City drainage departments survey large sewers and culverts from the street. They buy by open tender, so every figure below is checked at acceptance, and crews must be able to keep the machine running for years with ordinary tools. They need a wheeled pipeline inspection crawler that carries a camera along the pipe, shows every joint square on, and shows the cable behind it when it backs out.

Two people lower it on one rope through a 600 mm manhole. It then drives over silt and rubble in dirty water. The reels already in the vans hold 1,000 m of cable with three thin pairs (data, stop loop, tow loop) and an angled six-pin plug for an M20 x 1.5 bulkhead socket. The pairs cannot carry driving power. The vans' chargers suit 25.2 V lithium packs. A dead crawler must roll freely when it is winched back.

The maker is a small machining and assembly shop building 100 a year. It has no budget for moulds or casting patterns, and two fitters assemble with hand tools and a press.

| Need | Target |
|---|---|
| Round pipes | 600 to 2,000 mm |
| Camera off the pipe's centre, 600 to 1,000 mm pipes | 20 mm at most |
| Full camera lift | 12 s at most |
| View from straight ahead | at least 120° each way |
| Sweep round a joint | 12 s at most |
| Length, folded | 1,100 mm at most |
| Mass | 45 kg at most |
| Ground clearance | at least 70 mm |
| Pull | 250 N at 25 m/min or more |
| Slope held after a stop | 30° |
| Range on one charge | 1,000 m out and back |
| Rated power | 280 W |
| Rope load, lowering | 400 N |
| Towing load | 900 N |
| Knock on the camera | 100 N |
| Sealing | IP68 |
| Cost to make | €15,000 |

**Design reasoning**

**What the pipe and the cable ask**

The pull sets the drive, the 600 mm pipe sets the folded shape, and the 1,000 mm pipe sets the lift. Link by link I estimate 35 kg. The built machine may come nearer 40 kg, so I work all loads with 400 N.

The hull is 94 mm deep and its floor lies 43 mm under the axles. A 200 mm tyre would leave 100 − 43 = 57 mm of clearance, which is too little. A stock 250 mm tyre leaves 82 mm. The pull then asks 250 × 0.125 / 2 = 15.6 N m a side.

**Energy beside the hull, not in it**

Out and back takes 2,000 / 29.5 = 68 min, or 317 Wh at 280 W. Two 25.2 V, 10 Ah packs hold 504 Wh. Each pack is 129 mm long. Side by side inside the hull they would stretch the folded length from 997 to 1,126 mm, over the limit. They go into two boxes between the wheels, where the tyres leave 182 mm for a 144 mm box.

**One motor for each side**

Four smaller motors with the same total would pull 288 N. With one wheel in the air they would pull 216 N and miss the target. One 100 W gearmotor a side, geared to both wheels, keeps its full torque wherever the grip is. It gives 0.32 N m × 40 × 2 × 0.72 = 18 N m at 37.5 rpm, which is 29.5 m/min.

A stock bevel pair turns the rear axle, and seven idlers carry the torque to the front. An odd number makes both axles turn the same way. A chain would need a tensioner inside the sealed case. If the front wheels take everything, the tooth force is 18 / 0.02175 = 830 N. On 8 mm of module 1.5 that is about 190 MPa in bending, and 340 MPa at the 32 N m peak, so the gears are hardened 42CrMo4. All 14 idlers share one drawing.

Each motor's spring brake holds 0.3 × 40 × 2 = 24 N m. A 30° slope asks 400 × sin 30° × 0.125 / 2 = 12.5 N m. A tooth clutch between motor and bevels opens when the tow loop opens or power fails, so the wheels run free for winching.

**Getting the eye to the centre of the pipe**

In a 600 mm pipe the tyres' shoulders hold the axles about 106 mm below the centre. In a 1,000 mm pipe it is about 341 mm. The camera must therefore rise from 231 to 466 mm above the wheels' lowest point.

An arm driven at a fixed foot could do this. Placed for the same reach when raised, it would put the folded head 66 mm further forward, and the drive would work against a 568 mm lever. I push a 570 mm arm near its middle with two 230 mm struts and let its foot slide on a rod. The effective lever is then about 474 mm, and the camera travels from 241 to 505 mm. Two links beside the arm keep the platform level.

Platform and head weigh about 4 kg, so they ask 39 N × 0.474 m = 18.5 N m. The arm and the slider's friction bring this to an estimated 29 N m, and 39 in grit. A Tr12x2 screw pulls a lever on the struts' shaft with 900 N, which gives at least 44 N m. The nut's 33 mm at 3.3 mm/s take 10 s. The thread's lead angle is 3.3°, below its friction angle, so the screw holds without a brake. Two 180 N gas springs carry about a quarter of the load. Stronger ones would cock the slider on its rod.

**A head that turns without end**

The head rolls on a hollow spindle with a slip ring inside, so a sweep never has to unwind. The camera tilts in a fork. The roll motor gives 40°/s, so a full turn takes 9 s. Its rated 1 N m must overcome the lip seal and the camera's imbalance, which is to be measured.

A 100 N knock at the window acts 168 mm ahead of the front spindle bearing. With 14.5 mm between the two 6805 bearings, the front one sees 1.26 kN against a static rating of about 2.6 kN. In tilt the same knock makes 100 × 0.04 = 4 N m. A tolerance ring slips at 0.6 N m and spares the small gearhead. In roll, a sideways knock on a camera that is tilted upright makes 4 N m too, twice the 2 N m that the motor gives at its peak. So the motor's 18-tooth pinion sits on a hub of its own, with a second 11.5 mm ring between them, inside the teeth's 15.5 mm root circle. Through the roll gear's 42 teeth it slips at 0.6 × 42 / 18 = 1.4 N m, and the home magnet in that gear keeps step with the camera.

**Hanging on one rope**

A 10 mm rod bail reaches past the tail and crosses in a shallow V that centres the rope. With each leg taking 200 N at 84 mm from the middle, the crossing sees 16.8 N m, or 171 MPa. It slopes down 15° behind the deck to stay under the tail camera's view. Lifting gear should bear four times its load before it breaks. A 7 mm rod would save about 0.4 kg but see 500 MPa, and four times that is 2,000, more than hardened 420 steel gives. At 10 mm it is 684 MPa. Annealed 420 breaks at about 655, so the bail is bent soft and then hardened. The M8 tow eye takes 900 N at about 25 MPa in its thread.

**Keeping water out**

Hull, platform and head are filled with dry nitrogen at 0.5 bar, and a sensor in each warns of a loss. Cord seals close most of the flat joints, and flat gaskets the camera's face and the rear-view pods. Each axle has two lip seals back to back on a hardened, ground track. The battery boxes have gaskets, and a port for a vacuum leak test.

**What 100 a year allows**

The cost aim and the ban on patterns rule out castings, so the housings are milled from 6061-T6 and anodised. Their inside corners take the cutter's radius. The battery boxes' covers, the links and the slotted bracket are cut from 5052 sheet. Pins and hubs are turned. The bumpers are printed in nylon powder, which needs no mould.

Seven idler pins enter each side cover at once. Their holes are reamed in one set-up, and the cover's are 10.1 mm for 10 mm pins. Motors, clutches, bevels, bearings, cameras, handles and tyres are bought. One node board design serves both platform and head.

**Leads that cross moving joints**

One lead leaves the lift housing, follows the right strut, runs through the arm's duct and ends in the platform. Two coiled leads in the spindle join slip ring and head, so the neck can be drawn off. The deck's leads have loops long enough for it to stand beside the open hull.

**Building and mending it**

Axles and gears go into the hull first, then side covers and carriers, then the wheel drive as one unit, then the boards. The deck is built aside with the lift gearbox, plugged in and screwed down. Struts, slider, arm, platform and head follow, and boxes, bail and wheels come last. Two screws lock the head on its spindle. Each battery unplugs without opening the hull.

**Check against the brief**

- **Pipes:** 600 mm is met. Light and picture at 2,000 mm are to be tested. The crawler is 429 mm wide and is not meant for smaller pipes.
- **Camera off centre:** met. The worst is 10 mm, at 600 mm.
- **Lift:** met, 10 s.
- **View:** met, 135°, with stops at 138°.
- **Cable behind:** the tail camera looks back at it. The slotted bracket stands in the upper rear camera's view and must be cut down.
- **Sweep:** the gearing gives 9 s; whether the motor keeps that speed against the seal's drag is to be tested.
- **Length:** met, 997 mm folded. End on, the folded crawler fits a 500 mm circle, so it passes the manhole if it hangs upright. The bail's pins lie 110 mm ahead of the middle; the angle at which it hangs must be worked out, and the pins moved if it is too flat.
- **Mass:** met on the estimates of 35 to 40 kg; the first unit is to be weighed.
- **Clearance:** met, 82 mm.
- **Pull and speed:** at 24 V the drive meets them with 288 N at 29.5 m/min. At about 20 V it drops to 25 m/min, so the packs' cut-off must lie higher. Grip is to be tested, since 250 N needs a friction of 0.64 at 40 kg and 0.73 at 35 kg, which slime may not give. If it doesn't, the tyres must change.
- **Slope:** the brakes meet it; the tyres' grip is to be tested.
- **Range:** met by calculation at 280 W, with 187 Wh left for stops, or 115 Wh if 25.2 V is the packs' full charge and 21.6 V their nominal.
- **Rated power:** not shown. At 250 N the motors give 171 W, and clutches, brakes, modem and cameras take 31 W; lamps and motor losses must be measured against the other 78 W.
- **Rope and towing loads:** both are met by calculation, the rope load with the hardened 10 mm bail.
- **Knock:** bearings, tilt drive and roll drive meet it by calculation. Alone, the struts' keys would see (47 + 29) / 2 = 38 N m each, or 360 MPa, where 6061-T6 yields at 276. They need the help of their pinch clamps, whose grip must be calculated, then tested; if it falls short, the struts need wider hubs. The knock is to be tested too.
- **IP68:** to be tested.
- **Cost:** not costed, which must be done before release. Milling without patterns, repeated gears and boards, and stock drives serve it.

Three further weak spots remain. With power off the clutches open, so only the cable holds the crawler on a slope. If it rolls off it can hurt someone, so each crawler needs a pair of wheel chocks for the street, which aren't in the model yet, and the vans' reels must be tested to hold 400 × sin 30° = 200 N. Neither head axis has a brake; whether the gearboxes' drag holds the camera is still to be worked out. Charging means removing two screws and a cover from each box.

No van may lower its crawler before its own reel has passed the test.

design.py (build123d, millimetres) builds the pieces and their assembly, and ends with product, the parts list, where each made piece names the folder of its shop programs. Its other words: bodies: what moves as one, the first standing still; joins: how the copies of a body hold; joints: a tree, each at 0 in the pose drawn; stops: copies that meet at the end of a range; loops: pins that close a linkage; couples: gears, screws, belts and cables; rolls: how it runs on the floor; cables: drawn only; order: each copy with the way it comes from, and how far; show: about six seconds of the product at work; along: threaded on before the wire is fixed; yearly: how many are made in a year; spec: the ratings, loads, sizes and flows of such a product; drives: what moves each axis; tools: tool points with their payload; tolerances: datums, sizes and fits that matter, by piece. Part 1 of 5:

FILE: design.py
"""Wheeled pipeline inspection crawler. It drives toward -Y; +X is its left."""
from functools import cache
from math import acos, asin, atan2, ceil, cos, degrees, hypot, pi, radians, sin, sqrt, tan

from build123d import *


# ---------------------------------------------------------------- screws: standard, thread, length
# All are stainless. Screws, nuts and threaded pins go in with medium thread locker; the charge covers' screws get anti-seize paste.
CAP, SUNK, BUTTON, GRUB, DOG = "ISO4762", "ISO10642", "ISO7380", "ISO4026", "ISO4028"
SCREWS = {
    "Deck screw": (CAP, 4, 16), "Nose screw": (CAP, 5, 20), "Long deck screw": (CAP, 5, 25),
    "Side cover screw": (CAP, 4, 20), "Rail screw": (CAP, 4, 16), "Carrier screw": (CAP, 3, 12),
    "Axle screw": (CAP, 6, 20), "Wheel screw": (CAP, 6, 16), "Rim bolt": (CAP, 6, 14),
    "Drive block screw": (CAP, 5, 30), "Motor wall screw": (CAP, 4, 16), "Drive motor screw": (CAP, 4, 10),
    "Clutch screw": (CAP, 3, 40), "Bevel gear set screw": (GRUB, 5, 6), "Bevel pinion set screw": (GRUB, 4, 6),
    "Board screw": (CAP, 3, 6), "Modem screw": (CAP, 3, 8), "Shelf screw": (CAP, 5, 25),
    "Box screw": (CAP, 5, 30), "Box lip screw": (CAP, 4, 30), "Box top screw": (CAP, 4, 25),
    "Box cover screw": (BUTTON, 3, 10), "Handle screw": (BUTTON, 4, 8), "Charge cover screw": (BUTTON, 3, 8), "Test plug": (BUTTON, 5, 8),
    "Bail block screw": (CAP, 4, 16), "Grab rail screw": (CAP, 4, 20),
    "Housing screw": (CAP, 5, 16), "Lift carrier screw": (CAP, 5, 16), "Motor bell screw": (CAP, 3, 40),
    "Coupling set screw": (GRUB, 4, 5), "Bay lid screw": (CAP, 2.5, 8), "Collar screw": (BUTTON, 3, 6), "Tilt stop screw": (GRUB, 4, 10),
    "Lift motor screw": (CAP, 3, 10), "Shaft cap screw": (CAP, 3, 10), "Pinch screw": (CAP, 5, 16),
    "Name plate screw": (CAP, 1.6, 3), "Rod set screw": (GRUB, 5, 6), "Lug screw": (SUNK, 5, 12),
    "Duct cover screw": (BUTTON, 3, 8), "Bracket screw": (BUTTON, 3, 8), "Pod screw": (CAP, 3, 30),
    "Pod cover screw": (CAP, 2.5, 8), "Bezel screw": (SUNK, 2, 8), "Ring screw": (SUNK, 2, 8),
    "Lamp board screw": (CAP, 2, 5), "Neck screw": (CAP, 4, 20), "Roll plate screw": (CAP, 2.5, 8),
    "Small motor screw": (SUNK, 2, 6), "Slip ring screw": (CAP, 2, 5), "Gear set screw": (GRUB, 3, 5),
    "Node screw": (CAP, 2, 5), "Head lock screw": (DOG, 8, 20), "Cheek screw": (CAP, 2, 5),
    "Bumper screw": (CAP, 2, 5), "Face screw": (CAP, 2, 10), "Zoom block screw": (CAP, 2, 16),
}
PITCH = {1.6: 0.35, 2: 0.4, 2.5: 0.45, 3: 0.5, 4: 0.7, 5: 0.8, 6: 1, 8: 1.25}
CLEAR = {1.6: 1.8, 2: 2.4, 2.5: 2.9, 3: 3.4, 4: 4.5, 5: 5.5, 6: 6.6, 8: 9}
HEAD = {1.6: 3, 2: 3.8, 2.5: 4.5, 3: 5.5, 4: 7, 5: 8.5, 6: 10, 8: 13}
SINK = {2: 4.2, 2.5: 5, 3: 6, 4: 7.5, 5: 9, 6: 11}
BEARINGS = {"6004": (20, 42, 12), "6201": (12, 32, 10), "3200": (10, 30, 14), "6803": (17, 26, 5), "6805": (25, 37, 7), "6801": (12, 21, 5)}
CLIPS = {6: (12, 0.7), 7: (14, 0.9)}  # DIN 6799, by groove: outside, thickness
KEY_DEPTH = {3: (1.8, 1.4), 4: (2.5, 1.8), 5: (3, 2.3), 6: (3.5, 2.8)}  # DIN 6885, by width: in the shaft, in the hub
GLANDS = {1.5: (2.1, 1.15), 2: (2.7, 1.5), 2.5: (3.3, 1.9)}  # O-ring grooves, by cord: width, depth
LAND = 1.5  # between a room and its seal groove
SLIP, RUN, TIGHT, SEAT = 0.02, 0.05, 0.04, 0.01  # play of a sliding and of a running fit; interference of a press fit and of a bearing's seat
FLAT_SEAL, END_PLAY = 0.5, 0.2


def seat_of(bearing):
    """Diameter and depth of a bearing's seat in its housing."""
    _, outside, wide = BEARINGS[bearing]
    return round(outside - SEAT * (2 if outside > 26 else 1.5), 3), wide


def mirrored(*points):
    """The points, and their images across the first axis' zero."""
    return [(s * a, b) for a, b in points for s in (1, -1)]


def corners(a, b):
    return mirrored((a, b), (a, -b))


def circle_of(radius, count, start=0):
    return [(radius * cos(radians(start + 360 * k / count)), radius * sin(radians(start + 360 * k / count))) for k in range(count)]


# ---------------------------------------------------------------- chassis; heights count from the axles
AXLE_Z, TRACK = 125, 346
HULL_X, HULL_Y, HULL_LOW, HULL_TOP = 80, 289, -43, 51
NOSE_Z, NOSE_Y, TAIL_CUT = 25, 245, 19
ROOM_X, ROOM_Y, ROOM_R, FLOOR_Z = 66, 270.5, 11, -39
STEP_Y, NOSE_STEPS, RIB_Z, RIB_W = -240, ((-ROOM_Y, 6), (-263, -5), (-256, -16), (-248, -27)), -33, 12
DECK_T, DECK_PAD, DECK_HOLLOW = 10, 5, 6.5
DECK_TOP = HULL_TOP + DECK_T
DECK_SCREWS = mirrored(*[(74.5, y) for y in range(-180, 271, 90)])
DECK_DOWELS = [(75, -40), (-75, 40)]
NOSE_SCREWS = mirrored((52, -281))
BUTTON_AT = (-59, -157)
GRAB_X, GRAB_Y, GRAB_D, GRAB_POST = -71, (-58, 80), 8, 8
TAIL_SOCKET, TAIL_VALVE, TOW_EYE, TAIL_LEAD = (0, -4), (45, 0), (-45, 0), (0, 17)
SHELF_X, SHELF_L, SHELF_T, SHELF_TOP = 34, 42, 14, 43
SHELF_SCREWS = mirrored((27, SHELF_TOP - SHELF_T / 2))

# Side gear trains
TRAIN_M, AXLE_TEETH, IDLER_TEETH, IDLERS = 1.5, 29, 37, 7
IDLER_Y = [(k - IDLERS // 2) * TRAIN_M * IDLER_TEETH for k in range(IDLERS)]
AXLE_Y = IDLER_Y[-1] + TRAIN_M * (AXLE_TEETH + IDLER_TEETH) / 2
NEEDLE_D, NEEDLE_W, NEEDLE_SEAT, IDLER_PIN_SEAT = 14, 10, 13.985, 9.97  # HK1010: its drawn cup takes its size from an N6 bore, and runs on an h6 pin
IDLER_PIN_REST = 10.1  # the cover's holes leave room for the positions of both rows
CUSPS = [TRAIN_M * IDLER_TEETH * (k + 0.5) for k in range(3)] + [194]
IDLER_PIN, IDLER_PIN_L, IDLER_PIN_IN, GEAR_W, CASE_DEPTH, WEB_DEPTH = 10, 24, 9.5, 8, 12, 10.5
COVER_T, COVER_TOP, COVER_BEVEL, COVER_ROW = 16, 40, 15, 31
COVER_SCREWS = mirrored((CUSPS[1], COVER_ROW), (CUSPS[3], COVER_ROW), *[(y, -COVER_ROW) for y in CUSPS[1:]], (256, 22)) + [(-CUSPS[0], COVER_ROW)]
BATTERY_LEAD, BULKHEAD_D, BULKHEAD_BUSH = (CUSPS[0], COVER_ROW), 12, 14
RAIL_H, RAIL_SCREWS = 13, [(9, 150), (9, 256)]
SIDE_X = HULL_X + COVER_T

# Axles and wheels; lengths count outward from the middle plane
AXLE_D, AXLE_END, AXLE_COLLAR, STUB_D, HUB_FROM, HUB_SEAT = 20, 42, 82, 16, 127, 157
AXLE_KEYS, HUB_KEY, AXLE_BORE, AXLE_BORE_TO = (57, 89.5), 142, 10, 105
AXLE_LAND = 19  # the seals' track, under the bearing's bore so that the bearing passes it untouched
CARRIER_D, CARRIER_FLANGE, CARRIER_PILOT, CARRIER_T, CARRIER_L = 48, 63, 46, 6, 30
CARRIER_SCREWS = circle_of(28, 4, 45)
HUB_D, HUB_FLANGE, HUB_PILOT, RIM_WEB = 46, 58, 32, 4
HUB_FLANGE_T = 13  # leaves a wall behind the points of the wheel screws' holes
RIM_D, RIM_LIP, RIM_X, RIM_LIP_T, RIM_BORE = 101.6, 116, 32, 4, 96  # 4 inch rim
SPOKES, SPOKE_W, DISH = 3, 9, 8
WHEEL_SCREWS, RIM_BOLTS = circle_of(23, SPOKES, 60), circle_of(37, SPOKES, 40)
VALVE_ANGLE, VALVE_R = 80, 38
TYRE_R, TYRE_X, TREAD, PITCHES = 125, 41.5, 5, 30

# Wheel drive
DRIVE_X, MOTOR_Y, WALL_T, BLOCK_L, BLOCK_X, BLOCK_Z = 30, 97, 8, 69, 55, 29
BLOCK_END = MOTOR_Y + WALL_T + BLOCK_L
CLUTCH_ROOM, CLUTCH_L = 34, 16
BEVEL_M, PINION_TEETH, BEVEL_TEETH, BEVEL_FACE = 2, 15, 30, 10
BLOCK_SCREWS = mirrored((49, 156.5)) + [(0, 123)]
WALL_SCREWS, WALL_DOWELS = corners(50, 22) + [(0, 18), (0, -18)], mirrored((43, -23))
DRIVE_MOTOR_SCREWS, CLUTCH_SCREWS = circle_of(20, 4, 45), circle_of(19.5, 2, 90)
CLUTCH_KEY, PINION_KEY, PINION_SHAFT, PINION_COLLAR, PINION_SHAFT_D = 33, 87, (25, 97), 1.5, 12
MOTOR_COLLAR, CLUTCH_FROM, CLUTCH_GAP, CLUTCH_PLAY = 4, 12, 0.2, 0.1  # between spacer and collar, the rotor's gap is 0.2 to 0.3
MODEM_SCREWS, CLUTCH_LEADS = mirrored((42, 146)), mirrored((40, 135))

# Boards
BOARD_T, THIN_BOARD, BOARDS_Y = 1.6, 1, -143
MOTOR_BOARD, MOTOR_BOARD_X, MOTOR_BOARD_HOLES = (52, 102), 30.5, corners(20.5, 46)
CONTROL_BOARD, CONTROL_BOARD_HOLES = (122, 112), corners(51, 46)
LOW_SPACER, HIGH_SPACER = 8, 25
NODE_BOARD, NODE_HOLES, NODE_WASHER = (27, 38), [(9.5, 15), (-9.5, -15)], 0.5
CONTROL_PLUGS = {"left pack": (36, 49), "right pack": (-36, 49), "left drive": (44, 33), "right drive": (-44, 33), "left signals": (55, 12), "right signals": (-55, 12),
                 "loops": (-43, 17), "modem": (-30, 17), "button": (-55, -27), "lift": (3, -50), "arm": (-26, -48), "upper limit": (27, 17), "lower limit": (39, 17)}
MOTOR_PLUGS = {"power": (8, 43.5), "motor": (-8, 43), "signals": (0, -18), "encoder": (-14, -34), "brake": (2, -34), "clutch": (14, -34)}
NODE_PLUGS = {"in": (1.6, 15.2), "out": (8, -8.4), "motor": (10, 8.7), "encoder": (3, 8.7), "camera": (-2.5, -15.2), "home": (5, -15.2), "lamp": (-9.1, 15)}
RING_PLUG, FACE_PLUG = (15.2, 56.8), (-5.8, 23.3)

# Battery boxes; X counts from the side cover's face
BOX_W, BOX_Y, BOX_TOP, BOX_WALL, BOX_ROOF, BOX_BACK, BOX_LID = 78, 72, 63, 7.5, 10, 4, 3
BOX_SCREWS = mirrored((CUSPS[0], -27.5))
BOX_LIP_SCREWS, BOX_TOP_SCREWS = [(-4.5, 41), (-4.5, -41)], [(-7, 65), (-7, -65)]
BOX_COVER_SCREWS = mirrored(*[(y, z) for y in (23, 68) for z in (59, -39)], (68, 10))
CHARGE_X, CHARGE_COVER, CHARGE_T, CHARGE_SUNK, INSERT_D, INSERT_L = 9, (20, 66), 5.5, 2, 5, 5
TEST_PORT = (10, 10)  # in one end wall, for a leak test under vacuum
CHARGE_AT, CHARGE_SCREWS = (CHARGE_X, 0), [(CHARGE_X, 26), (CHARGE_X, -26)]  # in one line: the cover seals either way round
HANDLE_AT, HANDLE_W, HANDLE_REACH, HANDLE_D, HANDLE_RISE = 38, 33, 36, 6, 5
HANDLE_SCREWS = [(-11, 29), (-11, -29), (14, 18), (14, -18)]

# Lowering bail
BAIL_X, BAIL_Y, BAIL_UP, BAIL_D, BAIL_R, BAIL_EYE = 84, -110, 10, 10, 15, 22
BAIL_KINK, BAIL_DROP = 406, 15  # past the deck it slopes down, and crosses under the tail camera's view
BAIL_PATH = [(BAIL_X, -7, 0), (BAIL_X, 333, 0),
             *[(x, BAIL_KINK + far * cos(radians(BAIL_DROP)), -far * sin(radians(BAIL_DROP))) for x, far in ((76, 0), (56, 100), (0, 108))]]
BAIL_SCREWS, BAIL_REST_Y = [(67, 8.5), (67, -8.5)], 195
BAIL_BOSS_X = 70.4  # the boss's inner face leaves a wall behind the point of the pivot's hole

# ---------------------------------------------------------------- lift
LIFT_Y, SHAFT_UP = -248, 29
SHAFT_D, SHAFT_LAND, SHAFT_MIDDLE = 15, 16, 17  # under the struts, the seals, and lever and bearings
STRUT_L, ARM_L, ARM_ANGLE = 230, 570, 32.5
LUG = (-273, -38)  # the struts' pins, along and across the arm
FOOT_UP, LINK_OFF = 38, (-22, -25)  # the arm's foot above the deck; the links' pins beside the arm's
SPRING_FOOT, SPRING_TOP, SPRING_X = (-24, -12), (-225, -10), 27.5
LIFT_RANGE, SLIDER_RANGE, SPRING_RANGE, BAIL_RANGE = (-33.5, 1.5), (-7, 64), (-12, 3), (0, 128.2)
# Gearbox; Y counts from the cross shaft, Z from the deck
FLANGE_X, FLANGE_END, FLANGE_T = 42, 136, 7
HOUSING_X, HOUSING_END, HOUSING_TOP, HOUSING_BROW = 28, 44, 57, ((-14, 57), (-41, 32))
HOUSING_BEVEL, BROW_R = 2, 15
TAIL_X, TAIL_END, TAIL_TOP = 22, 122, 38
HOUSING_NOSE_SCREWS, HOUSING_SCREWS = mirrored((21, -35), (36.5, -32)), mirrored((36.5, 53), (36.5, 128))
WINDOW = (28, -22.5, 117)  # half width, front, rear
CAP_D, CAP_PILOT, CAP_T, CAP_END, CAP_SCREWS = 51, 32, 7, 12, circle_of(21, 4, 45)
CAP_BEVEL, CAP_SUNK = 2.5, 3.2
NAME_PLATE, NAME_PLATE_Y, NAME_PLATE_SCREWS = (48, 26), 18, corners(20, 9.5)
GLAND_AT = (-17.5, 47.5)
# Screw drive under the housing: a Tr12x2 screw draws its nut, and two links the lever on the cross shaft
SCREW_D, SCREW_LEAD, SCREW_Z, SCREW_TIP = 12, 2, -24, 8
LEVER_L, LEVER_LAG, LEVER_X, LEVER_LINK_L, LEVER_LINK_T, LEVER_LINK_W = 55, 99.5, 12, 62, 5, 16  # the lever lags the struts by an angle
NUT_HALF, LIFT_PLATE_T, FRONT_WALL_T = 11, 8, 6
THRUST_Y, BELL_END, BELL_X, BELL_Z, BELL_WALL = 100, 146, 21, 16.5, 5
COUPLING_Y, COUPLING_D, COUPLING_L, COUPLING_SCREWS = 122, 16, 20, (5, 15)
LIFT_CARRIER_SCREWS, LIFT_DOWELS = mirrored((16.5, 48), (16.5, 90)), mirrored((16.5, 69))
BELL_SCREWS, LIFT_MOTOR_SCREWS = corners(17, 12.5), mirrored((13, 0))
STRUT_X, STRUT_T, PINCH_AT = 41.2, 13, -14
PILLOW_X, PILLOW_T, PILLOW_FOOT, PILLOW_SCREWS = 57, 11, 6, [(74, 29), (74, -29)]
ROD_D, ROD_UP, ROD_BRACKET_Y, ROD_BRACKET_SCREWS = 12, 25, 272, mirrored((20, 281), (50, 281))
ROD_PAD_X, ROD_PAD_Y, ROD_PAD_TOP, ROD_PAD_EDGE = (38, 62), (-22, 2), 12, 1.5  # raised ends of the bracket's foot
SLIDER_FRONT, SLIDER_BACK, SLIDER_LOW, SLIDER_X, TOWER_X = -75, 12, -35, 21, 35
# The slider hardly moves in the last 8 degrees of folding, so it works the upper limit switch only; a magnet in the left strut works the lower one
WIPER_D, WIPER_W, SLIDER_BUSH_L = 18, 3, 10
MAGNET_AT, STRUT_MAGNET = (26, -50), 195
UPPER_LIMIT, LOWER_LIMIT = (MAGNET_AT[0], 138), (STRUT_X + STRUT_T / 2, LIFT_Y + STRUT_MAGNET)
ARM_X, ARM_WALL, ARM_TOP, ARM_LOW, ARM_WEB, EAR_X = 45, 5, 12, -17, 3, 36.1
ARM_FORKS, ARM_RIBS = (-95, -535), (-320, -500)
LUG_T, LUG_SCREWS = 8, [(-260, -4), (-290, -4)]
DUCT_SCREWS = mirrored(*[(30, y) for y in ARM_RIBS])
LINK_X, LINK_T, LINK_W, LINK_KNEE, LINK_HUMP = 47, 8, 20, 145, 36

# ---------------------------------------------------------------- platform and head; Y counts from the platform's front
PIVOT = (88, 35)  # the arm's upper pin
PLATFORM_LOW, PLATFORM_TOP, PLATFORM_WALL, PLATFORM_END = -37, 52, 64, 102
PLATFORM_GLAND_Z, ROLL_PLATE_Y, ROLL_PLATE_T = -13, 15, 3
BAY_Y, BAY_Z, BAY_FLOOR, BAY_WINDOW_Z, NODE_Z = (22, 52), (-26, 34), 23, 20, -4  # the node board's bay in the right flank
BAY_LID_T, BAY_SCREWS = 3, [(y, z) for y in (16.3, 37, 57.7) for z in (-31.7, 1, 39.7) if (y, z) != (37, 1)]
PLATFORM_VALVE = (39, -12)  # in the left flank's pocket
PIN_PILOT, PIN_THREAD = 8, 8  # how far the arm's two upper pins reach into the platform
BRACKET_X, BRACKET_T, BRACKET_FROM, BRACKET_TO, BRACKET_H = 28, 3, 10, 177, 43
BRACKET_SCREWS = mirrored((20, 96))
BRACKET_SLOT, BRACKET_HOLES = (-15, 20.5, 23, 12), [(13, 32, 13), (13, 16, 13), (-11, 37, 4), (-2, 23, 4)]
POD_Y, POD_COVER_T, POD_STRAIGHT, POD_L = 20, 5.5, 28, 80
POD_ROWS = [(POD_STRAIGHT, 66, 42, 16), (45, 63, 40.5, 15.5), (62, 56, 37, 14.5), (POD_L, 44, 31, 12.5)]  # along, wide, high, corner
POD_SCREWS, POD_LEAD, POD_COVER_SCREWS, BEZEL_SCREWS = mirrored((17, 21)), (0, 6), mirrored((24, 9), (24, -11)), mirrored((17, 0))
RING_D, RING_BORE, RING_T, RING_FACE_T, RING_BACK, RING_FLOOR = 152, 91, 13, 3, 7, 6
RING_FINS = (2, 5.5, 9)
LAMPS, LENS_D, LAMP_R, LAMP_W = 12, 16, 61, 13
LENS_FLANGE, LENS_FLANGE_T, LENS_SEAT = 19.2, 1.5, 19.6  # each lens lies on the two banks of the lamps' channel
RING_LAND, RING_SEAL_BEND = 1, 7  # a seal on each bank, inside the screws
RING_LAMPS = circle_of(LAMP_R, LAMPS)
RING_SCREWS = circle_of(72.5, LAMPS, 15) + circle_of(49.5, 6, 45)
RING_BOARD_SCREWS, RING_WIRE = circle_of(LAMP_R, 4, 15), (0, 54)
WIRE_HOLE = 5  # passes a lamp plug
NECK_PILOT, NECK_D, NECK_L, NECK_SCREWS = 48, 62, 27.5, corners(26, 31)
NECK_BEARINGS, SPINDLE_D, SPINDLE_END, SPINDLE_BORE = (-1.5, 13), 28, 50, 16
SPINDLE_LAND, NECK_SEAL, SPINDLE_NOSE, NOSE_PLAY, NOSE_FROM = 30, 40, 24, 0.2, 41  # the nose's O-ring passes the lock screws' holes untouched
HEAD_M, ROLL_TEETH, ROLL_PINION, TILT_TEETH, TILT_PINION, HEAD_BACKLASH, ROLL_BACKLASH = 1, 42, 18, 26, 17, 0.03, 0.06
ROLL_DOWELS = [(18.5, 8), (-18.5, -8)]  # they set the roll gears' centres
ROLL_SLOT_L = 3.6  # the second dowel stands in a slot that points at the first
ROLL_MOTOR_Z = HEAD_M * (ROLL_TEETH + ROLL_PINION) / 2
ROLL_PLATE_SCREWS, ROLL_MOTOR_SCREWS, SLIP_RING_SCREWS, ROLL_HOME = mirrored((19.5, 0)), mirrored((8.5, 0)), mirrored((9.5, 0)), (0, -14.8)
HEAD_R, HEAD_FLAT, COLLAR_D, COLLAR_Y, HEAD_FROM, HEAD_TO = 43, 39, 73, -28, -55, -174
FORK_IN, FORK_OUT, FORK_R, FORK_FILLET, TILT_Y = 24.5, 31, 59.5, 10.5, -145
TILT_STOP, STOP_R, STOP_PIN, STOP_GROOVE, STOP_DEPTH = 138, 22, 4, 4.4, 4  # a screw's tip in an arc ends the tilt 3 degrees past its working range
TILT_LAND, TILT_SEAL, TILT_SEAL_W, TILT_BOSS, TILT_SEAT, SLIP_CLUTCH_D = 14, 20, 3, 23.6, 10, 11.5
LOCK_Y, LOCK_ANGLES, HEAD_VALVE_Y, COLLAR_SCREW_Y = -36, (20, 160), -79, -43
LOCK_NOTCH, LOCK_NOTCH_R = 9, 31.5
DOG_D, DOG_L, LOCK_HOLE, LOCK_FLOOR = 5.5, 4, 6, 11.5  # the lock screws' dog points stand in two blind holes of the spindle
CHEEK_SCREWS = [(y, z) for y in (-59, -113.5, -168) for z in (25.5, -25.5)]
CHEEK_ROOM, CHEEK_DEPTH = (-160, -61, 15), 7.5  # front, rear, half height
TILT_IDLER_Y = [TILT_Y + k * HEAD_M * TILT_TEETH for k in (1, 2)]
TILT_MOTOR_Y = TILT_IDLER_Y[-1] + HEAD_M * (TILT_TEETH + TILT_PINION) / 2
TILT_PLATE_SCREWS, TILT_MOTOR_SCREWS, TILT_HOME, CHEEK_BOARD_Y = [(0, 11.5), (0, -11.5)], mirrored((5, 0)), 20, -103
FORK_TO, BUMPER_TO, BUMPER_FLARE, BUMPER_SCREWS = -185, -193, 6, [(-179, 25.5), (-179, -25.5)]
CAMERA_R, CAMERA_X, CAMERA_FRONT, CAMERA_BACK, FACE_T = 40, 24, -32.5, 43, 7
CAMERA_FLAT, CAMERA_FLAT_Y = 36, -12
CAMERA_FLOOR, LAMP_POCKET, ZOOM_X, ZOOM_Z = 35, 5.5, 15, 17
ZOOM_SCREWS, ZOOM_SEAT = [(0, -5), (0, 15)], -29  # from below, where the fork is open
WINDOW_D, GLASS_D, PORT_D = 37, 41, 10
PORT_STEM, PORT_LIP, PORT_SHOULDER, PORT_FLANGE_T = 8, 7, 4.2, 1  # each lens is held between a lip of the face and its board
PORTS, FACE_SCREWS, FACE_BOARD_SCREW = [(0, 32), (11, 28), (-11, 28)], corners(20, 29.5), (0, 24.5)

# ---------------------------------------------------------------- features that many pieces share
X, Y, Z = Vector(1, 0, 0), Vector(0, 1, 0), Vector(0, 0, 1)
CUT, KEEP = Mode.SUBTRACT, Mode.INTERSECT


def frame(origin, way, first=None):
    """A place whose Z points along way, and its X along first."""
    return Location(Plane(origin=origin, x_dir=first, z_dir=way))


def on(way, level, points):
    """Places on the face that looks along way at that level; each point has the other two coordinates."""
    k = [abs(c) for c in way].index(1)
    return [frame((*p[:k], level, *p[k:]), way, Y if k == 0 else X) for p in points]


def across(axis, level=0):
    """The sketch plane square to an axis at that level, whose own axes are the other two in order."""
    return {"x": Plane.YZ.offset(level), "y": Plane.XZ.offset(-level), "z": Plane.XY.offset(level)}[axis]


def prism(sketch, axis, start, end, mode=Mode.ADD):
    way = {"x": X, "y": Y, "z": Z}[axis]
    extrude(across(axis, start) * sketch, amount=abs(end - start), dir=way * (1 if end > start else -1), mode=mode)


def span(size):
    return sorted(size) if isinstance(size, tuple) else [-size, size]


def oblong(u, v, corner=0):
    """A rectangle; a size is (from, to) or half a width."""
    (a, b), (c, d) = span(u), span(v)
    with BuildSketch() as s, Locations(((a + b) / 2, (c + d) / 2)):
        RectangleRounded(b - a, d - c, corner) if corner else Rectangle(b - a, d - c)
    return s.sketch


def figure(*points):
    with BuildSketch() as s:
        Polygon(*points, align=None)
    return s.sketch if s.face().normal_at().Z > 0 else figure(*points[::-1])


def discs(d, points=((0, 0),)):
    with BuildSketch() as s, Locations(*points):
        Circle(d / 2)
    return s.sketch


def block(x, y, z, corner=0, along="z", mode=Mode.ADD):
    sizes = dict(x=x, y=y, z=z)
    start, end = span(sizes.pop(along))
    prism(oblong(*sizes.values(), corner), along, start, end, mode)


def spun(*points):
    """The solid that a half section (radius, z) gives about Z."""
    with BuildPart() as p:
        revolve(Plane.XZ * figure(*points), Axis.Z)
    return p.part


def turned(start, outside, inside=(), edge=0.5, mode=Mode.ADD):
    """A stepped round about Z; each step is (diameter, z at its end). Open edges get a lead-in chamfer."""
    def stair(steps):
        ends = [start] + [z for _, z in steps]
        return [(d / 2, z) for (d, _), *both in zip(steps, ends, ends[1:]) for z in both]

    points = stair(outside) + stair(inside or [(0, outside[-1][1])])[::-1]
    points = [Vector(*p) for p in points]
    near = lambda k: points[k % len(points)]
    convex = lambda k: (near(k) - near(k - 1)).cross(near(k + 1) - near(k)).Z > 0
    section = []
    for k, corner in enumerate(points):
        legs = [near(k + way) - corner for way in (-1, 1)]
        at_groove = any(not convex(k + way) and not convex(k + 2 * way) for way in (-1, 1))
        if edge and corner.X and convex(k) and not at_groove and min(leg.length for leg in legs) > 2 * edge:
            section += [corner + leg.normalized() * edge for leg in legs]
        else:
            section.append(corner)
    add(spun(*[(p.X, p.Y) for p in section]), mode=mode)


def cut_at(places, tool):
    with Locations(*places):
        add(tool, mode=CUT)


def bore(places, *steps, lead=0):
    """Stepped holes; each step is (diameter, depth from the mouth)."""
    depths = [0] + [depth for _, depth in steps]
    side = [(d / 2, -z) for (d, _), *both in zip(steps, depths, depths[1:]) for z in both]
    mouth = [(side[0][0] + lead, 0), (side[0][0], -lead)] if lead else side[:1]
    cut_at(places, spun((0, 0), *mouth, *side[1:], (0, -depths[-1])))


def threaded(places, d, reach, pitch=None):
    """Blind threads for a screw that goes in so far, with run-out and drilled room under it."""
    pitch = pitch or PITCH[d]
    thread, drilled = (ceil(10 * (reach + k * pitch) - 0.01) / 10 for k in (1.5, 3.1))
    bore(places, (d, thread), (round(d - pitch, 2), drilled))


def tapped(places, screw, grip):
    threaded(places, SCREWS[screw][1], SCREWS[screw][2] - grip)


def cleared(places, screw, through, sunk=0):
    """Clearance holes from a face, counterbored or countersunk as the screw asks."""
    kind, d, _ = SCREWS[screw]
    if sunk:
        bore(places, (SINK[d], sunk), (CLEAR[d], through))
    else:
        bore(places, (CLEAR[d], through), lead=round(2.25 * d - CLEAR[d], 1) / 2 + 0.05 if kind == SUNK else 0)


def grown(sketch, by):
    with BuildSketch() as s:
        add(sketch)
        offset(amount=by)
    return s.sketch


def seal_groove(room, cord, axis, level, into):
    width, depth = GLANDS[cord]
    prism(grown(room, LAND + width) - grown(room, LAND), axis, level, level + into * depth, CUT)


def round_gland(d, cord=1.5):
    """Diameter and depth of the counterbore for an O-ring that seals round a stem."""
    return d + 1.6 * cord, cord + 0.5


def hub_root(d, z, way):
    """A 45 degree run-out where a hub meets its gear, against cracks in the quench."""
    add(spun((0, z), (d / 2 + 0.8, z), (d / 2, z + 0.8 * way), (0, z + 0.8 * way)))


def key_seat(d, width, length, at):
    """A DIN 6885 seat on the +X side of a shaft along Z."""
    with BuildSketch() as s, Locations((0, at)):
        SlotOverall(length, width, rotation=90)
    prism(s.sketch, "x", d / 2 - KEY_DEPTH[width][0], d, CUT)


def keyway(d, width, z):
    block((0, d / 2 + KEY_DEPTH[width][1]), width / 2, z, mode=CUT)


def tooth_half(module, teeth, r, backlash):
    """Half the angle of an involute tooth at radius r."""
    pressure, pitch = radians(20), module * teeth / 2
    here = acos(min(pitch * cos(pressure) / r, 1))
    return pi / 2 / teeth - backlash / 2 / pitch + tan(pressure) - pressure - tan(here) + here


def gear_outline(module, teeth, backlash):
    """Involute teeth with rounded roots; one tooth points along +X."""
    pitch = module * teeth / 2
    root, foot, tip = pitch - 1.25 * module, pitch - 0.8 * module, pitch + module
    half = lambda r: tooth_half(module, teeth, r, backlash)
    flank = [(root, half(foot) + 0.3 * module / root), (root + 0.12 * module, half(foot) + 0.09 * module / root), (foot, half(foot)), (pitch, half(pitch)), (tip, half(tip))]
    edges = []
    for k in range(teeth):
        side = flank[::-1]
        line = [(r, -a) for r, a in flank] + [(tip, 0)] + side + [(root, pi / teeth), (root, 2 * pi / teeth - flank[0][1])]
        line = [(r * cos(a + 2 * pi * k / teeth), r * sin(a + 2 * pi * k / teeth)) for r, a in line]
        edges += [Edge.make_three_point_arc(*line[i:i + 3]) for i in range(0, len(line) - 2, 2)]
    return Face(Wire(edges))


def backlash_of(module):
    return HEAD_BACKLASH if module == HEAD_M else 0.08 * module


def spur(module, teeth, start, end, backlash=None):
    prism(gear_outline(module, teeth, backlash or backlash_of(module)), "z", start, end)


# ---------------------------------------------------------------- hull
def lift_points(points):
    return [(x, LIFT_Y + y) for x, y in points]


PILLOW_PLACES = lift_points(mirrored(*PILLOW_SCREWS))
BOARD_POSTS = [(s * MOTOR_BOARD_X + x, BOARDS_Y + y) for s in (1, -1) for x, y in MOTOR_BOARD_HOLES]


def hull_room():
    return oblong(ROOM_X, ROOM_Y, ROOM_R)


@cache
def make_hull():
    ribs = sorted({y for _, y in BOARD_POSTS})
    stop = BLOCK_END + 5
    with BuildPart() as p:
        prism(figure((-HULL_Y, HULL_TOP), (-HULL_Y, NOSE_Z), (-NOSE_Y, HULL_LOW), (HULL_Y - TAIL_CUT, HULL_LOW),
                     (HULL_Y, HULL_LOW + TAIL_CUT), (HULL_Y, HULL_TOP)), "x", -HULL_X, HULL_X)
        # The room, with ribs for the boards and a pad with a stop for the drive block
        for front, floor in NOSE_STEPS:
            block(ROOM_X, (front, ROOM_Y), (floor, HULL_TOP), ROOM_R, mode=CUT)
        for y, floor in (((STEP_Y, ROOM_Y), 4 - BLOCK_Z), ((STEP_Y, BLOCK_END), -BLOCK_Z), ((STEP_Y, MOTOR_Y), RIB_Z),
                         ((STEP_Y, ribs[0] - RIB_W / 2), FLOOR_Z), ((ribs[0] + RIB_W / 2, ribs[1] - RIB_W / 2), FLOOR_Z),
                         ((ribs[1] + RIB_W / 2, MOTOR_Y), FLOOR_Z), ((stop, ROOM_Y), FLOOR_Z)):
            block(ROOM_X, y, (floor, HULL_TOP), ROOM_R, mode=CUT)
        for s in (1, -1):  # the drive block stands on a rib and a band
            block((s * 10, s * ROOM_X), (0, BLOCK_SCREWS[0][1] - 9), (FLOOR_Z, HULL_TOP), ROOM_R, mode=CUT)
        seal_groove(hull_room(), 2.5, "z", HULL_TOP, -1)
        top = lambda points: on(Z, HULL_TOP, points)
        tapped(top(DECK_SCREWS), "Deck screw", DECK_T - 4.2)
        tapped(top(NOSE_SCREWS), "Nose screw", DECK_T)
        tapped(top(lift_points(HOUSING_NOSE_SCREWS) + ROD_BRACKET_SCREWS + PILLOW_PLACES), "Long deck screw", DECK_T + PILLOW_FOOT)
        bore(top(DECK_DOWELS), (4, 7), lead=0.3)
        threaded(on(Z, RIB_Z, BOARD_POSTS), 3, 6)
        tapped(on(Z, -BLOCK_Z, BLOCK_SCREWS), "Drive block screw", 22)
        # Both flanks
        sides = lambda points: [Rot(0, 0, turn) * place for turn in (0, 180) for place in on(X, HULL_X, points)]
        wall, pins = HULL_X - ROOM_X, [(y, 0) for y in IDLER_Y]
        for s in (1, -1):
            prism(discs(59.5, pins[1:-1]) + discs(54, mirrored(pins[0])) - discs(21, pins), "x", s * (HULL_X - WEB_DEPTH), s * HULL_X, CUT)
        bore(sides(mirrored((AXLE_Y, 0))), seat_of("6004"), (37, wall), lead=0.5)
        bore(sides(pins), (IDLER_PIN_SEAT, IDLER_PIN_IN + 0.5), lead=0.3)
        bore(sides([BATTERY_LEAD]), round_gland(BULKHEAD_D), (BULKHEAD_D, wall))
        tapped(sides(COVER_SCREWS), "Side cover screw", COVER_T - 4.2)
        tapped(sides(BOX_SCREWS), "Box screw", COVER_T + BOX_BACK + 1.5)
        # Tail wall
        tail, wall = (lambda points: on(Y, HULL_Y, points)), HULL_Y - ROOM_Y
        bore(tail([TAIL_SOCKET]), (20, wall))
        bore(tail([TAIL_VALVE]), (8, wall))
        bore(tail([TAIL_LEAD]), (6, wall), lead=0.3)
        threaded(tail([TOW_EYE]), 8, 11)
        tapped(tail(SHELF_SCREWS), "Shelf screw", 16)
    return p.part


def deck_window():
    return oblong(WINDOW[0], (LIFT_Y + WINDOW[1], LIFT_Y + WINDOW[2]), 6)


@cache
def make_deck():
    with BuildPart() as p:
        block(HULL_X, HULL_Y, (0, DECK_T))
        chamfer(p.edges().filter_by(Axis.Y).group_by(Axis.Z)[-1], 1.2)
        block(45, (-ROOM_Y + 8, LIFT_Y + FLANGE_END + 2), (-DECK_PAD, 0), 8)  # pad for the gearbox's screws
        for x, y in ((60, (-96, 264)), ((46, 64), (-262, -127)), ((-64, -46), (-262, -175))):  # hollow underside
            block(x, y, (0, DECK_HOLLOW), 8.5, mode=CUT)
        block(BELL_X + 3, (LIFT_Y + THRUST_Y, -70), (-DECK_PAD, DECK_T + SCREW_Z + BELL_Z + 1), 9, mode=CUT)  # trough for the lift's motor
        prism(deck_window(), "z", -DECK_PAD, DECK_T, CUT)
        seal_groove(deck_window(), 2, "z", DECK_T, -1)
        top = lambda points: on(Z, DECK_T, points)
        cleared(top(DECK_SCREWS), "Deck screw", DECK_T, 4.2)
        cleared(top(NOSE_SCREWS + lift_points(HOUSING_NOSE_SCREWS) + ROD_BRACKET_SCREWS + PILLOW_PLACES), "Nose screw", DECK_T)
        tapped(top(lift_points(HOUSING_SCREWS)), "Housing screw", FLANGE_T)
        tapped(top(mirrored(*[(x, BAIL_Y + y) for x, y in BAIL_SCREWS])), "Bail block screw", BAIL_UP)
        tapped(top([(GRAB_X, y) for y in GRAB_Y]), "Grab rail screw", GRAB_POST + GRAB_D - 2)
        bore(top([BUTTON_AT]), (12, DECK_T))
        bore(on(-Z, 0, DECK_DOWELS), (4.05, 5), lead=0.3)
        bore(on(-Z, DECK_HOLLOW, [UPPER_LIMIT, LOWER_LIMIT]), (4.05, 2))  # Hall switches
    return p.part


@cache
def gear_room():
    with BuildSketch() as s:
        add(discs(TRAIN_M * (IDLER_TEETH + 2) + 2, [(y, 0) for y in IDLER_Y]))
        add(discs(TRAIN_M * (AXLE_TEETH + 2) + 2, mirrored((AXLE_Y, 0))))
        fillet([v for v in s.vertices() if abs(v.Y) > 1], 8)
    return s.sketch


@cache
def make_side_cover():
    with BuildPart() as p:
        prism(figure((-HULL_Y, COVER_TOP), (-HULL_Y, NOSE_Z), (-NOSE_Y, HULL_LOW), (NOSE_Y, HULL_LOW), (HULL_Y, NOSE_Z), (HULL_Y, COVER_TOP)), "x", 0, COVER_T)
        chamfer([e for e in p.faces().sort_by(Axis.X)[-1].edges() if abs(e.center().Y) > AXLE_Y], COVER_BEVEL)
        prism(gear_room(), "x", 0, CASE_DEPTH, CUT)
        seal_groove(gear_room(), 2, "x", 0, 1)
        # The idlers' pins rest in the cover too, and locate it
        bore(on(-X, CASE_DEPTH, [(y, 0) for y in IDLER_Y]), (IDLER_PIN_REST, IDLER_PIN_L - IDLER_PIN_IN - CASE_DEPTH + END_PLAY))
        out = lambda points: on(X, COVER_T, points)
        bore(out(mirrored((AXLE_Y, 0))), (CARRIER_PILOT + 2 * GLANDS[1.5][0], GLANDS[1.5][1]), (CARRIER_PILOT, COVER_T - CASE_DEPTH))
        tapped(out(mirrored(*[(AXLE_Y + y, z) for y, z in CARRIER_SCREWS])), "Carrier screw", CARRIER_T)
        cleared(out(COVER_SCREWS), "Side cover screw", COVER_T, 4.2)
        cleared(out(BOX_SCREWS), "Box screw", COVER_T)
        bore(out([BATTERY_LEAD]), (BULKHEAD_D + 1, COVER_T))
        tapped(on(Z, COVER_TOP, [(x, s * y) for x, y in RAIL_SCREWS for s in (1, -1)]), "Rail screw", RAIL_H - 4.2)
        tapped(on(Z, COVER_TOP, [(COVER_T + x, y) for x, y in BOX_LIP_SCREWS + BOX_TOP_SCREWS]), "Box lip screw", BOX_TOP - COVER_TOP)
    return p.part


@cache
def make_rail(hand=1):
    with BuildPart() as p:
        prism(figure((0, BOX_Y + 0.5), (COVER_T, BOX_Y + 0.5), (COVER_T, HULL_Y - COVER_BEVEL), (COVER_T - COVER_BEVEL, HULL_Y), (0, HULL_Y)), "z", 0, RAIL_H)
        cleared(on(Z, RAIL_H, RAIL_SCREWS), "Rail screw", RAIL_H, 4.2)
        for y in ((BOX_Y + 4, RAIL_SCREWS[0][1] - 7), (RAIL_SCREWS[0][1] + 7, RAIL_SCREWS[1][1] - 7)):  # hollow underside
            block((2, COVER_T - 2), y, (0, RAIL_H - 3), 5.5, mode=CUT)
        if hand < 0:
            mirror(about=Plane.XZ, mode=Mode.REPLACE)
    return p.part


@cache
def make_tail_shelf():
    with BuildPart() as p:
        block(SHELF_X, (0, SHELF_L), (-SHELF_T, 0))
        fillet(p.edges().filter_by(Axis.Z).group_by(Axis.Y)[-1], 2)
        cleared(on(Y, SHELF_L, [(x, z - SHELF_TOP) for x, z in SHELF_SCREWS]), "Shelf screw", SHELF_L, SHELF_L - 16)
        tapped(on(Z, 0, [(x, TAIL_POD_Y + y) for x, y in POD_SCREWS]), "Pod screw", POD_GRIP)
        bore(on(Z, 0, [(0, TAIL_POD_Y + POD_LEAD[1])]), (6, SHELF_T), lead=0.3)
    return p.part


TAIL_POD_Y, POD_GRIP = 7, 22


# ---------------------------------------------------------------- axles and wheels
OUTER_BEARING = SIDE_X + 1
AXLE_LAND_FROM = OUTER_BEARING + BEARINGS["6004"][2] + 0.5


@cache
def make_axle():
    with BuildPart() as p:
        turned(AXLE_END, [(AXLE_D, HULL_X), (26, AXLE_COLLAR), (AXLE_D, AXLE_LAND_FROM), (AXLE_LAND, HUB_FROM), (STUB_D - SLIP, HUB_SEAT - 0.5)], edge=0.4)
        add(spun((0, AXLE_END), (AXLE_BORE / 2, AXLE_END), (AXLE_BORE / 2, AXLE_BORE_TO), (0, AXLE_BORE_TO + AXLE_BORE / 2 / tan(radians(70)))), mode=CUT)
        for z in AXLE_KEYS:
            key_seat(AXLE_D, 6, 14, z)
        key_seat(STUB_D, 5, 22, HUB_KEY)
        tapped(on(Z, HUB_SEAT - 0.5, [(0, 0)]), "Axle screw", 2.5)
    return p.part


AXLE_GEAR_L = OUTER_BEARING - AXLE_COLLAR - END_PLAY


@cache
def make_axle_gear():
    with BuildPart() as p:
        spur(TRAIN_M, AXLE_TEETH, 0, GEAR_W)
        turned(0, [(32, AXLE_GEAR_L - 0.8), (25, AXLE_GEAR_L)], edge=0)  # its nose touches only the bearing's inner ring
        hub_root(32, GEAR_W, 1)
        bore(on(-Z, 0, [(0, 0)]), (AXLE_D + SLIP, AXLE_GEAR_L), lead=0.5)
        keyway(AXLE_D, 6, 20)
    return p.part


IDLER_HOLES, IDLER_HOLE = on(Z, GEAR_W / 2, circle_of(16.5, 6)), 13


@cache
def make_idler_gear():
    with BuildPart() as p:
        spur(TRAIN_M, IDLER_TEETH, -GEAR_W / 2, GEAR_W / 2)
        turned(-CASE_DEPTH / 2 + 0.2, [(18, CASE_DEPTH / 2 - 0.2)], edge=0)
        for s in (1, -1):
            hub_root(18, s * GEAR_W / 2, s)
        bore(on(Z, CASE_DEPTH / 2 - 0.2, [(0, 0)]), (NEEDLE_SEAT, CASE_DEPTH), lead=0.3)
        bore(IDLER_HOLES, (IDLER_HOLE, GEAR_W))
    return p.part


@cache
def make_axle_carrier():
    seat, wide = seat_of("6004")
    with BuildPart() as p:
        turned(-3.5, [(CARRIER_PILOT - RUN, 0), (CARRIER_FLANGE, CARRIER_T), (CARRIER_D, CARRIER_L)],
               [(seat, 1 + wide), (33, CARRIER_L - 15), (35, CARRIER_L)], edge=0.4)
        cleared(on(Z, CARRIER_T, CARRIER_SCREWS), "Carrier screw", CARRIER_T)
    return p.part


HUB_FACE = TRACK / 2 - RIM_WEB


@cache
def make_wheel_hub():
    with BuildPart() as p:
        turned(HUB_FROM, [(HUB_D, HUB_FACE - HUB_FLANGE_T), (HUB_FLANGE, HUB_FACE), (HUB_PILOT - RUN, HUB_FACE + 7)], [(STUB_D, HUB_SEAT), (26, HUB_FACE + 7)], edge=0.3)
        keyway(STUB_D, 5, (HUB_FROM, HUB_SEAT))
        tapped(on(Z, HUB_FACE, WHEEL_SCREWS), "Wheel screw", 2 * RIM_WEB)
    return p.part


def rim_holes(hand):
    """Bolt holes and the notch for the valve in one half of the rim."""
    cleared(on(Z, RIM_WEB, [(x, hand * y) for x, y in WHEEL_SCREWS + RIM_BOLTS]), "Wheel screw", RIM_WEB)
    prism(Rot(0, 0, hand * VALVE_ANGLE) * oblong((VALVE_R - 8, RIM_LIP), 4.5, 4.4), "z", 0, RIM_WEB + 1, CUT)


RIM_OUTSIDE = [(RIM_D, RIM_X), (RIM_LIP, RIM_X + RIM_LIP_T)]

@cache
def make_inner_rim():
    with BuildPart() as p:
        turned(0, RIM_OUTSIDE, [(HUB_PILOT, RIM_WEB), (RIM_BORE, RIM_X + RIM_LIP_T)])
        rim_holes(-1)
    return p.part


@cache
def make_outer_rim():
    face, boss = RIM_X + RIM_LIP_T, 17.5
    with BuildSketch() as windows:
        Circle(RIM_BORE / 2)
        Circle(boss, mode=CUT)
        with PolarLocations(RIM_LIP / 4, SPOKES):
            Rectangle(RIM_LIP / 2, SPOKE_W, mode=CUT)
        fillet(windows.vertices(), 5.5)
    with BuildPart() as p:
        turned(0, RIM_OUTSIDE)
        add(spun((0, face - DISH), (boss + 2, face - DISH), (RIM_BORE / 2 + 2, face), (0, face)), mode=CUT)
        prism(windows.sketch, "z", RIM_WEB, face, CUT)
        bore(on(-Z, 0, [(0, 0)]), (HUB_PILOT, RIM_WEB), (22, face), lead=0.5)
        rim_holes(1)
    return p.part


# ---------------------------------------------------------------- wheel drive
def both_drives(points):
    return [(s * DRIVE_X + x, z) for s in (1, -1) for x, z in points]


@cache
def make_drive_block():
    seat, wide = seat_of("6201")
    front, above = (lambda points: on(-Y, 0, points)), (lambda points: on(Z, BLOCK_Z, [(x, y - MOTOR_Y - WALL_T) for x, y in points]))
    with BuildPart() as p:
        block(BLOCK_X, (0, BLOCK_L), BLOCK_Z)
        bore(front(both_drives([(0, 0)])), (45, CLUTCH_ROOM), (seat, CLUTCH_ROOM + wide), (26, BLOCK_L), lead=0.5)
        bore(on(Y, BLOCK_L, both_drives([(0, 0)])), (seat, wide), lead=0.5)
        cleared(on(Y, BLOCK_L, both_drives(CLUTCH_SCREWS)), "Clutch screw", BLOCK_L - CLUTCH_ROOM)
        tapped(front(WALL_SCREWS), "Motor wall screw", WALL_T)
        bore(front(WALL_DOWELS), (4, 7), lead=0.3)
        cleared(above(BLOCK_SCREWS), "Drive block screw", 2 * BLOCK_Z, 2 * BLOCK_Z - 22)
        threaded(above(MODEM_SCREWS), 3, 6)
        block(11, (CLUTCH_ROOM + 3, BLOCK_L - 4), (4 - BLOCK_Z, BLOCK_Z), 6.5, mode=CUT)
        for x, y in CLUTCH_LEADS:  # open slots, in which the clutches' leads slide in with them
            block((x - 3, x + 3), (-5, y + 3 - MOTOR_Y - WALL_T), (15, BLOCK_Z), 2.9, mode=CUT)
    return p.part


@cache
def make_motor_wall():
    with BuildPart() as p:
        block(BLOCK_X, (0, WALL_T), BLOCK_Z - 2, 3, "y")
        back = lambda points: on(Y, WALL_T, points)
        bore(on(-Y, 0, both_drives([(0, 0)])), (30, WALL_T), lead=0.4)
        cleared(back(both_drives(DRIVE_MOTOR_SCREWS)), "Drive motor screw", WALL_T, 4.2)
        cleared(back(WALL_SCREWS), "Motor wall screw", WALL_T)
        bore(back(WALL_DOWELS), (4 + SLIP, WALL_T), lead=0.3)
    return p.part


@cache
def make_clutch_spacer():
    end = CLUTCH_FROM - CLUTCH_PLAY
    with BuildPart() as p:
        turned(MOTOR_COLLAR, [(20, end)], [(PINION_SHAFT_D + 0.1, end)], edge=0.3)
        keyway(PINION_SHAFT_D, 4, (MOTOR_COLLAR, end))  # it passes over the motor's key
    return p.part


PINION_BEARING = WALL_T + CLUTCH_ROOM


def clip_groove(d, size, z, way):
    """Steps for a DIN 6799 groove that begins at z and lies toward way."""
    low, high = sorted((z, z + way * (CLIPS[size][1] + 0.1)))
    return [(d, low), (size, high)]


@cache
def make_pinion_shaft():
    d = PINION_SHAFT_D
    with BuildPart() as p:
        turned(PINION_SHAFT[0], [(d - SLIP, PINION_BEARING - PINION_COLLAR), (15, PINION_BEARING), (d + SEAT, WALL_T + BLOCK_L), (10 - SLIP, PINION_SHAFT[1])], edge=0.4)
        key_seat(d, 4, 14, CLUTCH_KEY)
        key_seat(10, 3, 18, PINION_KEY)
    return p.part


# ---------------------------------------------------------------- battery boxes, bail, grab rail
def box_room():
    return oblong(BOX_Y - BOX_WALL, (HULL_LOW + BOX_WALL + 0.5, BOX_TOP - BOX_ROOF), 8.5)


def box_hollow():
    """The battery's room, widened between the cover's screws."""
    bays = [oblong(y, (HULL_LOW + 3, 0), 8.5) for y in ((-62, -29), 17, (29, 62))] + [oblong(BOX_Y - 3, z, 8.5) for z in ((-32, 4), (16, 50))]
    bays += [oblong((s * 35, s * 62), (0, BOX_TOP - 3), 8.5) for s in (1, -1)]
    return box_room() + bays


@cache
def make_battery_box():
    lip = BOX_TOP - COVER_TOP
    with BuildPart() as p:
        block((0, BOX_W), BOX_Y, (HULL_LOW, BOX_TOP), 2, "x")
        prism(oblong(BOX_Y, (HULL_LOW, BOX_TOP), 2) & oblong(BOX_Y, (COVER_TOP, BOX_TOP)), "x", 0.5 - COVER_T, 0)
        prism(box_hollow(), "x", BOX_BACK, BOX_W, CUT)
        tapped(on(X, BOX_W, BOX_COVER_SCREWS), "Box cover screw", BOX_LID + 1)
        cleared(on(-X, 0, BOX_SCREWS), "Box screw", BOX_BACK)
        bore(on(-X, 0, [BATTERY_LEAD]), (BULKHEAD_BUSH, BOX_BACK))
        top = lambda points: on(Z, BOX_TOP, points)
        cleared(top(BOX_LIP_SCREWS), "Box lip screw", lip)
        cleared(top(BOX_TOP_SCREWS), "Box top screw", lip, 5)
        tapped(top([(HANDLE_AT + x, y) for x, y in HANDLE_SCREWS]), "Handle screw", 1.5)
        threaded(top(CHARGE_SCREWS), INSERT_D, INSERT_L)  # for steel inserts
        bore(top([CHARGE_AT]), (8, BOX_ROOF))  # charge socket
        seal_groove(discs(10, [CHARGE_AT]), 2, "z", BOX_TOP, -1)
        bore(on(-Y, -BOX_Y, [TEST_PORT]), (SCREWS["Test plug"][1], BOX_WALL))
    return p.part


@cache
def make_box_cover():
    with BuildPart() as p:
        prism(oblong(BOX_Y, (HULL_LOW, BOX_TOP), 2), "z", 0, BOX_LID)
        cleared(on(Z, BOX_LID, BOX_COVER_SCREWS), "Box cover screw", BOX_LID)
    return p.part


@cache
def make_box_gasket():
    with BuildPart() as p:
        prism(oblong(BOX_Y, (HULL_LOW, BOX_TOP), 2) - box_hollow(), "z", 0, 1)
        cleared(on(Z, 1, BOX_COVER_SCREWS), "Box cover screw", 1)
    return p.part


@cache
def make_charge_cover():
    with BuildPart() as p:
        prism(Pos(*CHARGE_AT) * oblong(CHARGE_COVER[0] / 2, CHARGE_COVER[1] / 2, 4), "z", 0, CHARGE_T)
        bore(on(-Z, 0, [CHARGE_AT]), (11, 2.5))
        cleared(on(Z, CHARGE_T, CHARGE_SCREWS), "Charge cover screw", CHARGE_T, CHARGE_SUNK)
    return p.part


EYE_T, EYE_W = 0.4 * BAIL_D, 1.96 * BAIL_D


@cache
def make_bail():
    start = BAIL_PATH[0][1]
    round_from = start + BAIL_EYE + 1.2 * BAIL_D
    line = [(BAIL_X, round_from, 0)] + BAIL_PATH[1:]
    with BuildPart() as p:
        with BuildLine():
            FilletPolyline(*line, *[(-x, y, z) for x, y, z in line[-2::-1]], radius=BAIL_R)
        with BuildSketch(across("y", round_from)), Locations((BAIL_X, 0)):
            Circle(BAIL_D / 2)
        sweep()
        for x in (BAIL_X, -BAIL_X):  # ends hammered flat
            eye = oblong((x - EYE_T / 2, x + EYE_T / 2), EYE_W / 2)
            prism(eye, "y", start, start + BAIL_EYE)
            loft([across("y", start + BAIL_EYE) * eye, across("y", round_from) * discs(BAIL_D, [(x, 0)])])
        bore(on(X, BAIL_X + BAIL_D, [(0, 0)]), (7, 2 * (BAIL_X + BAIL_D)))
    return p.part


BAIL_FACE = BAIL_X - EYE_T / 2 - 0.3


@cache
def make_bail_block():
    with BuildPart() as p:
        block((62, 76), 14, (0, BAIL_UP), 3)
        prism(discs(13, [(0, BAIL_UP)]) + oblong(6.5, (0, BAIL_UP)), "x", BAIL_BOSS_X, BAIL_FACE)
        cleared(on(Z, BAIL_UP, BAIL_SCREWS), "Bail block screw", BAIL_UP)
        threaded(on(X, BAIL_FACE, [(0, BAIL_UP)]), 5, 7)
    return p.part


@cache
def make_bail_pivot():
    with BuildPart() as p:
        turned(-7, [(5, -1.6), (3.8, 0), (6.8, EYE_T + 0.6), (12, EYE_T + 4.1)], edge=0.4)
        block(7, 0.75, (EYE_T + 2.6, EYE_T + 5), mode=CUT)
    return p.part


@cache
def make_grab_rail():
    half = (GRAB_Y[1] - GRAB_Y[0]) / 2
    with BuildPart() as p:
        turned(-half - 7, [(GRAB_D, half + 7)], edge=0.8)
        for s in (1, -1):
            for t in (1, -1):
                block((t * (GRAB_D / 2 - 1), t * GRAB_D), GRAB_D, (s * (half - 6), s * (half + 8)), mode=CUT)
        cleared(on(X, GRAB_D / 2, [(0, half), (0, -half)]), "Grab rail screw", GRAB_D)
    return p.part


@cache
def make_grab_post():
    with BuildPart() as p:
        turned(0, [(10, GRAB_POST)], [(CLEAR[4], GRAB_POST)], edge=0)
        chamfer(p.edges().filter_by(GeomType.CIRCLE).group_by(SortBy.RADIUS)[-1], 0.5)
    return p.part


# ---------------------------------------------------------------- lift gearbox
def swung(point, angle):
    """A point (y, z) of the arm, with the arm raised by angle."""
    y, z = point
    return Vector(0, y * cos(radians(angle)) + z * sin(radians(angle)), z * cos(radians(angle)) - y * sin(radians(angle)))


STRUT_ANGLE = degrees(asin((FOOT_UP + swung(LUG, ARM_ANGLE).Z - SHAFT_UP) / STRUT_L))


def lever_eye(turn=0):
    """The lever's pin (y, z), with the struts turned from their pose."""
    angle = radians(STRUT_ANGLE + turn - LEVER_LAG)
    return LEVER_L * cos(angle), SHAFT_UP + LEVER_L * sin(angle)


def nut_y(turn=0):
    y, z = lever_eye(turn)
    return y + sqrt(LEVER_LINK_L ** 2 - (z - SCREW_Z) ** 2)


# The carrier's two walls stop the nut, and so the lift, at both ends
FRONT_STOP, REAR_STOP = nut_y(LIFT_RANGE[0]) - NUT_HALF, nut_y(LIFT_RANGE[1]) + NUT_HALF
CARRIER_FRONT, THRUST_END = FRONT_STOP - FRONT_WALL_T, THRUST_Y + BEARINGS["3200"][2]
BELL_FROM = THRUST_END - 2  # the bearing stands out, and centres the bell


def housing_side():
    with BuildSketch() as s:
        add(figure((HOUSING_BROW[1][0], 0), (HOUSING_END, 0), (HOUSING_END, HOUSING_TOP), *HOUSING_BROW))
        fillet([v for v in s.vertices() if (v.X, v.Y) == HOUSING_BROW[0]], BROW_R)
    return s.sketch


@cache
def make_lift_housing():
    front = HOUSING_BROW[1][0]
    with BuildPart() as p:
        prism(housing_side(), "x", -HOUSING_X, HOUSING_X)
        chamfer([e for e in p.edges().filter_by(Axis.X, reverse=True) if e.center().Z > HOUSING_BROW[1][1]], HOUSING_BEVEL)
        block(TAIL_X, (HOUSING_END - 6, TAIL_END), (0, TAIL_TOP), 5)
        fillet([e for e in p.edges().filter_by(Axis.Z) if abs(abs(e.center().X) - TAIL_X) + abs(e.center().Y - HOUSING_END) < 0.01], 5.2)
        for s in (1, -1):  # room for the two inner nose screws
            block((s * 15.5, s * 45), (front - 10, front + 12), (0, HOUSING_TOP), 5.5, mode=CUT)
        block(FLANGE_X, (front, FLANGE_END), (0, FLANGE_T), 3)
        for s in (1, -1):
            side = lambda points: on(X * s, s * HOUSING_X, points)
            prism(discs(CAP_D + 1, [(0, SHAFT_UP)]), "x", s * HOUSING_X, s * FLANGE_X, CUT)
            bore(side([(0, SHAFT_UP)]), (CAP_PILOT + 2 * GLANDS[1.5][0], GLANDS[1.5][1]), (CAP_PILOT, HOUSING_X - LEVER_X))
            tapped(side([(y, SHAFT_UP + z) for y, z in CAP_SCREWS]), "Shaft cap screw", CAP_T - CAP_SUNK)
        # Rooms for lever and wires, and the tail's hollow
        for x, y, ceiling in ((12.5, (-24, 30), 42), (12.5, (-19, 30), 48.5), (12.5, (-13, 30), 52.5), (24, (20, 38), 52.5), (11, (20, TAIL_END - 20), TAIL_TOP - 4)):
            block(x, y, (0, ceiling), 5.5, mode=CUT)
        tapped(on(-Z, 0, LIFT_CARRIER_SCREWS), "Lift carrier screw", LIFT_PLATE_T)
        bore(on(-Z, 0, LIFT_DOWELS), (4, 7), lead=0.3)
        cleared(on(Z, FLANGE_T, HOUSING_NOSE_SCREWS + HOUSING_SCREWS), "Housing screw", FLANGE_T)
        tapped(on(Z, HOUSING_TOP, [(x, NAME_PLATE_Y + y) for x, y in NAME_PLATE_SCREWS]), "Name plate screw", 1)
        bore(on(Y, HOUSING_END, [GLAND_AT]), (12, 10))
        threaded(on(Y, TAIL_END, [(0, ROD_UP)]), 8, 12)
    return p.part


@cache
def make_name_plate():
    with BuildPart() as p:
        block(NAME_PLATE[0] / 2, NAME_PLATE[1] / 2, (0, 1), 3)
        cleared(on(Z, 1, NAME_PLATE_SCREWS), "Name plate screw", 1)
    return p.part
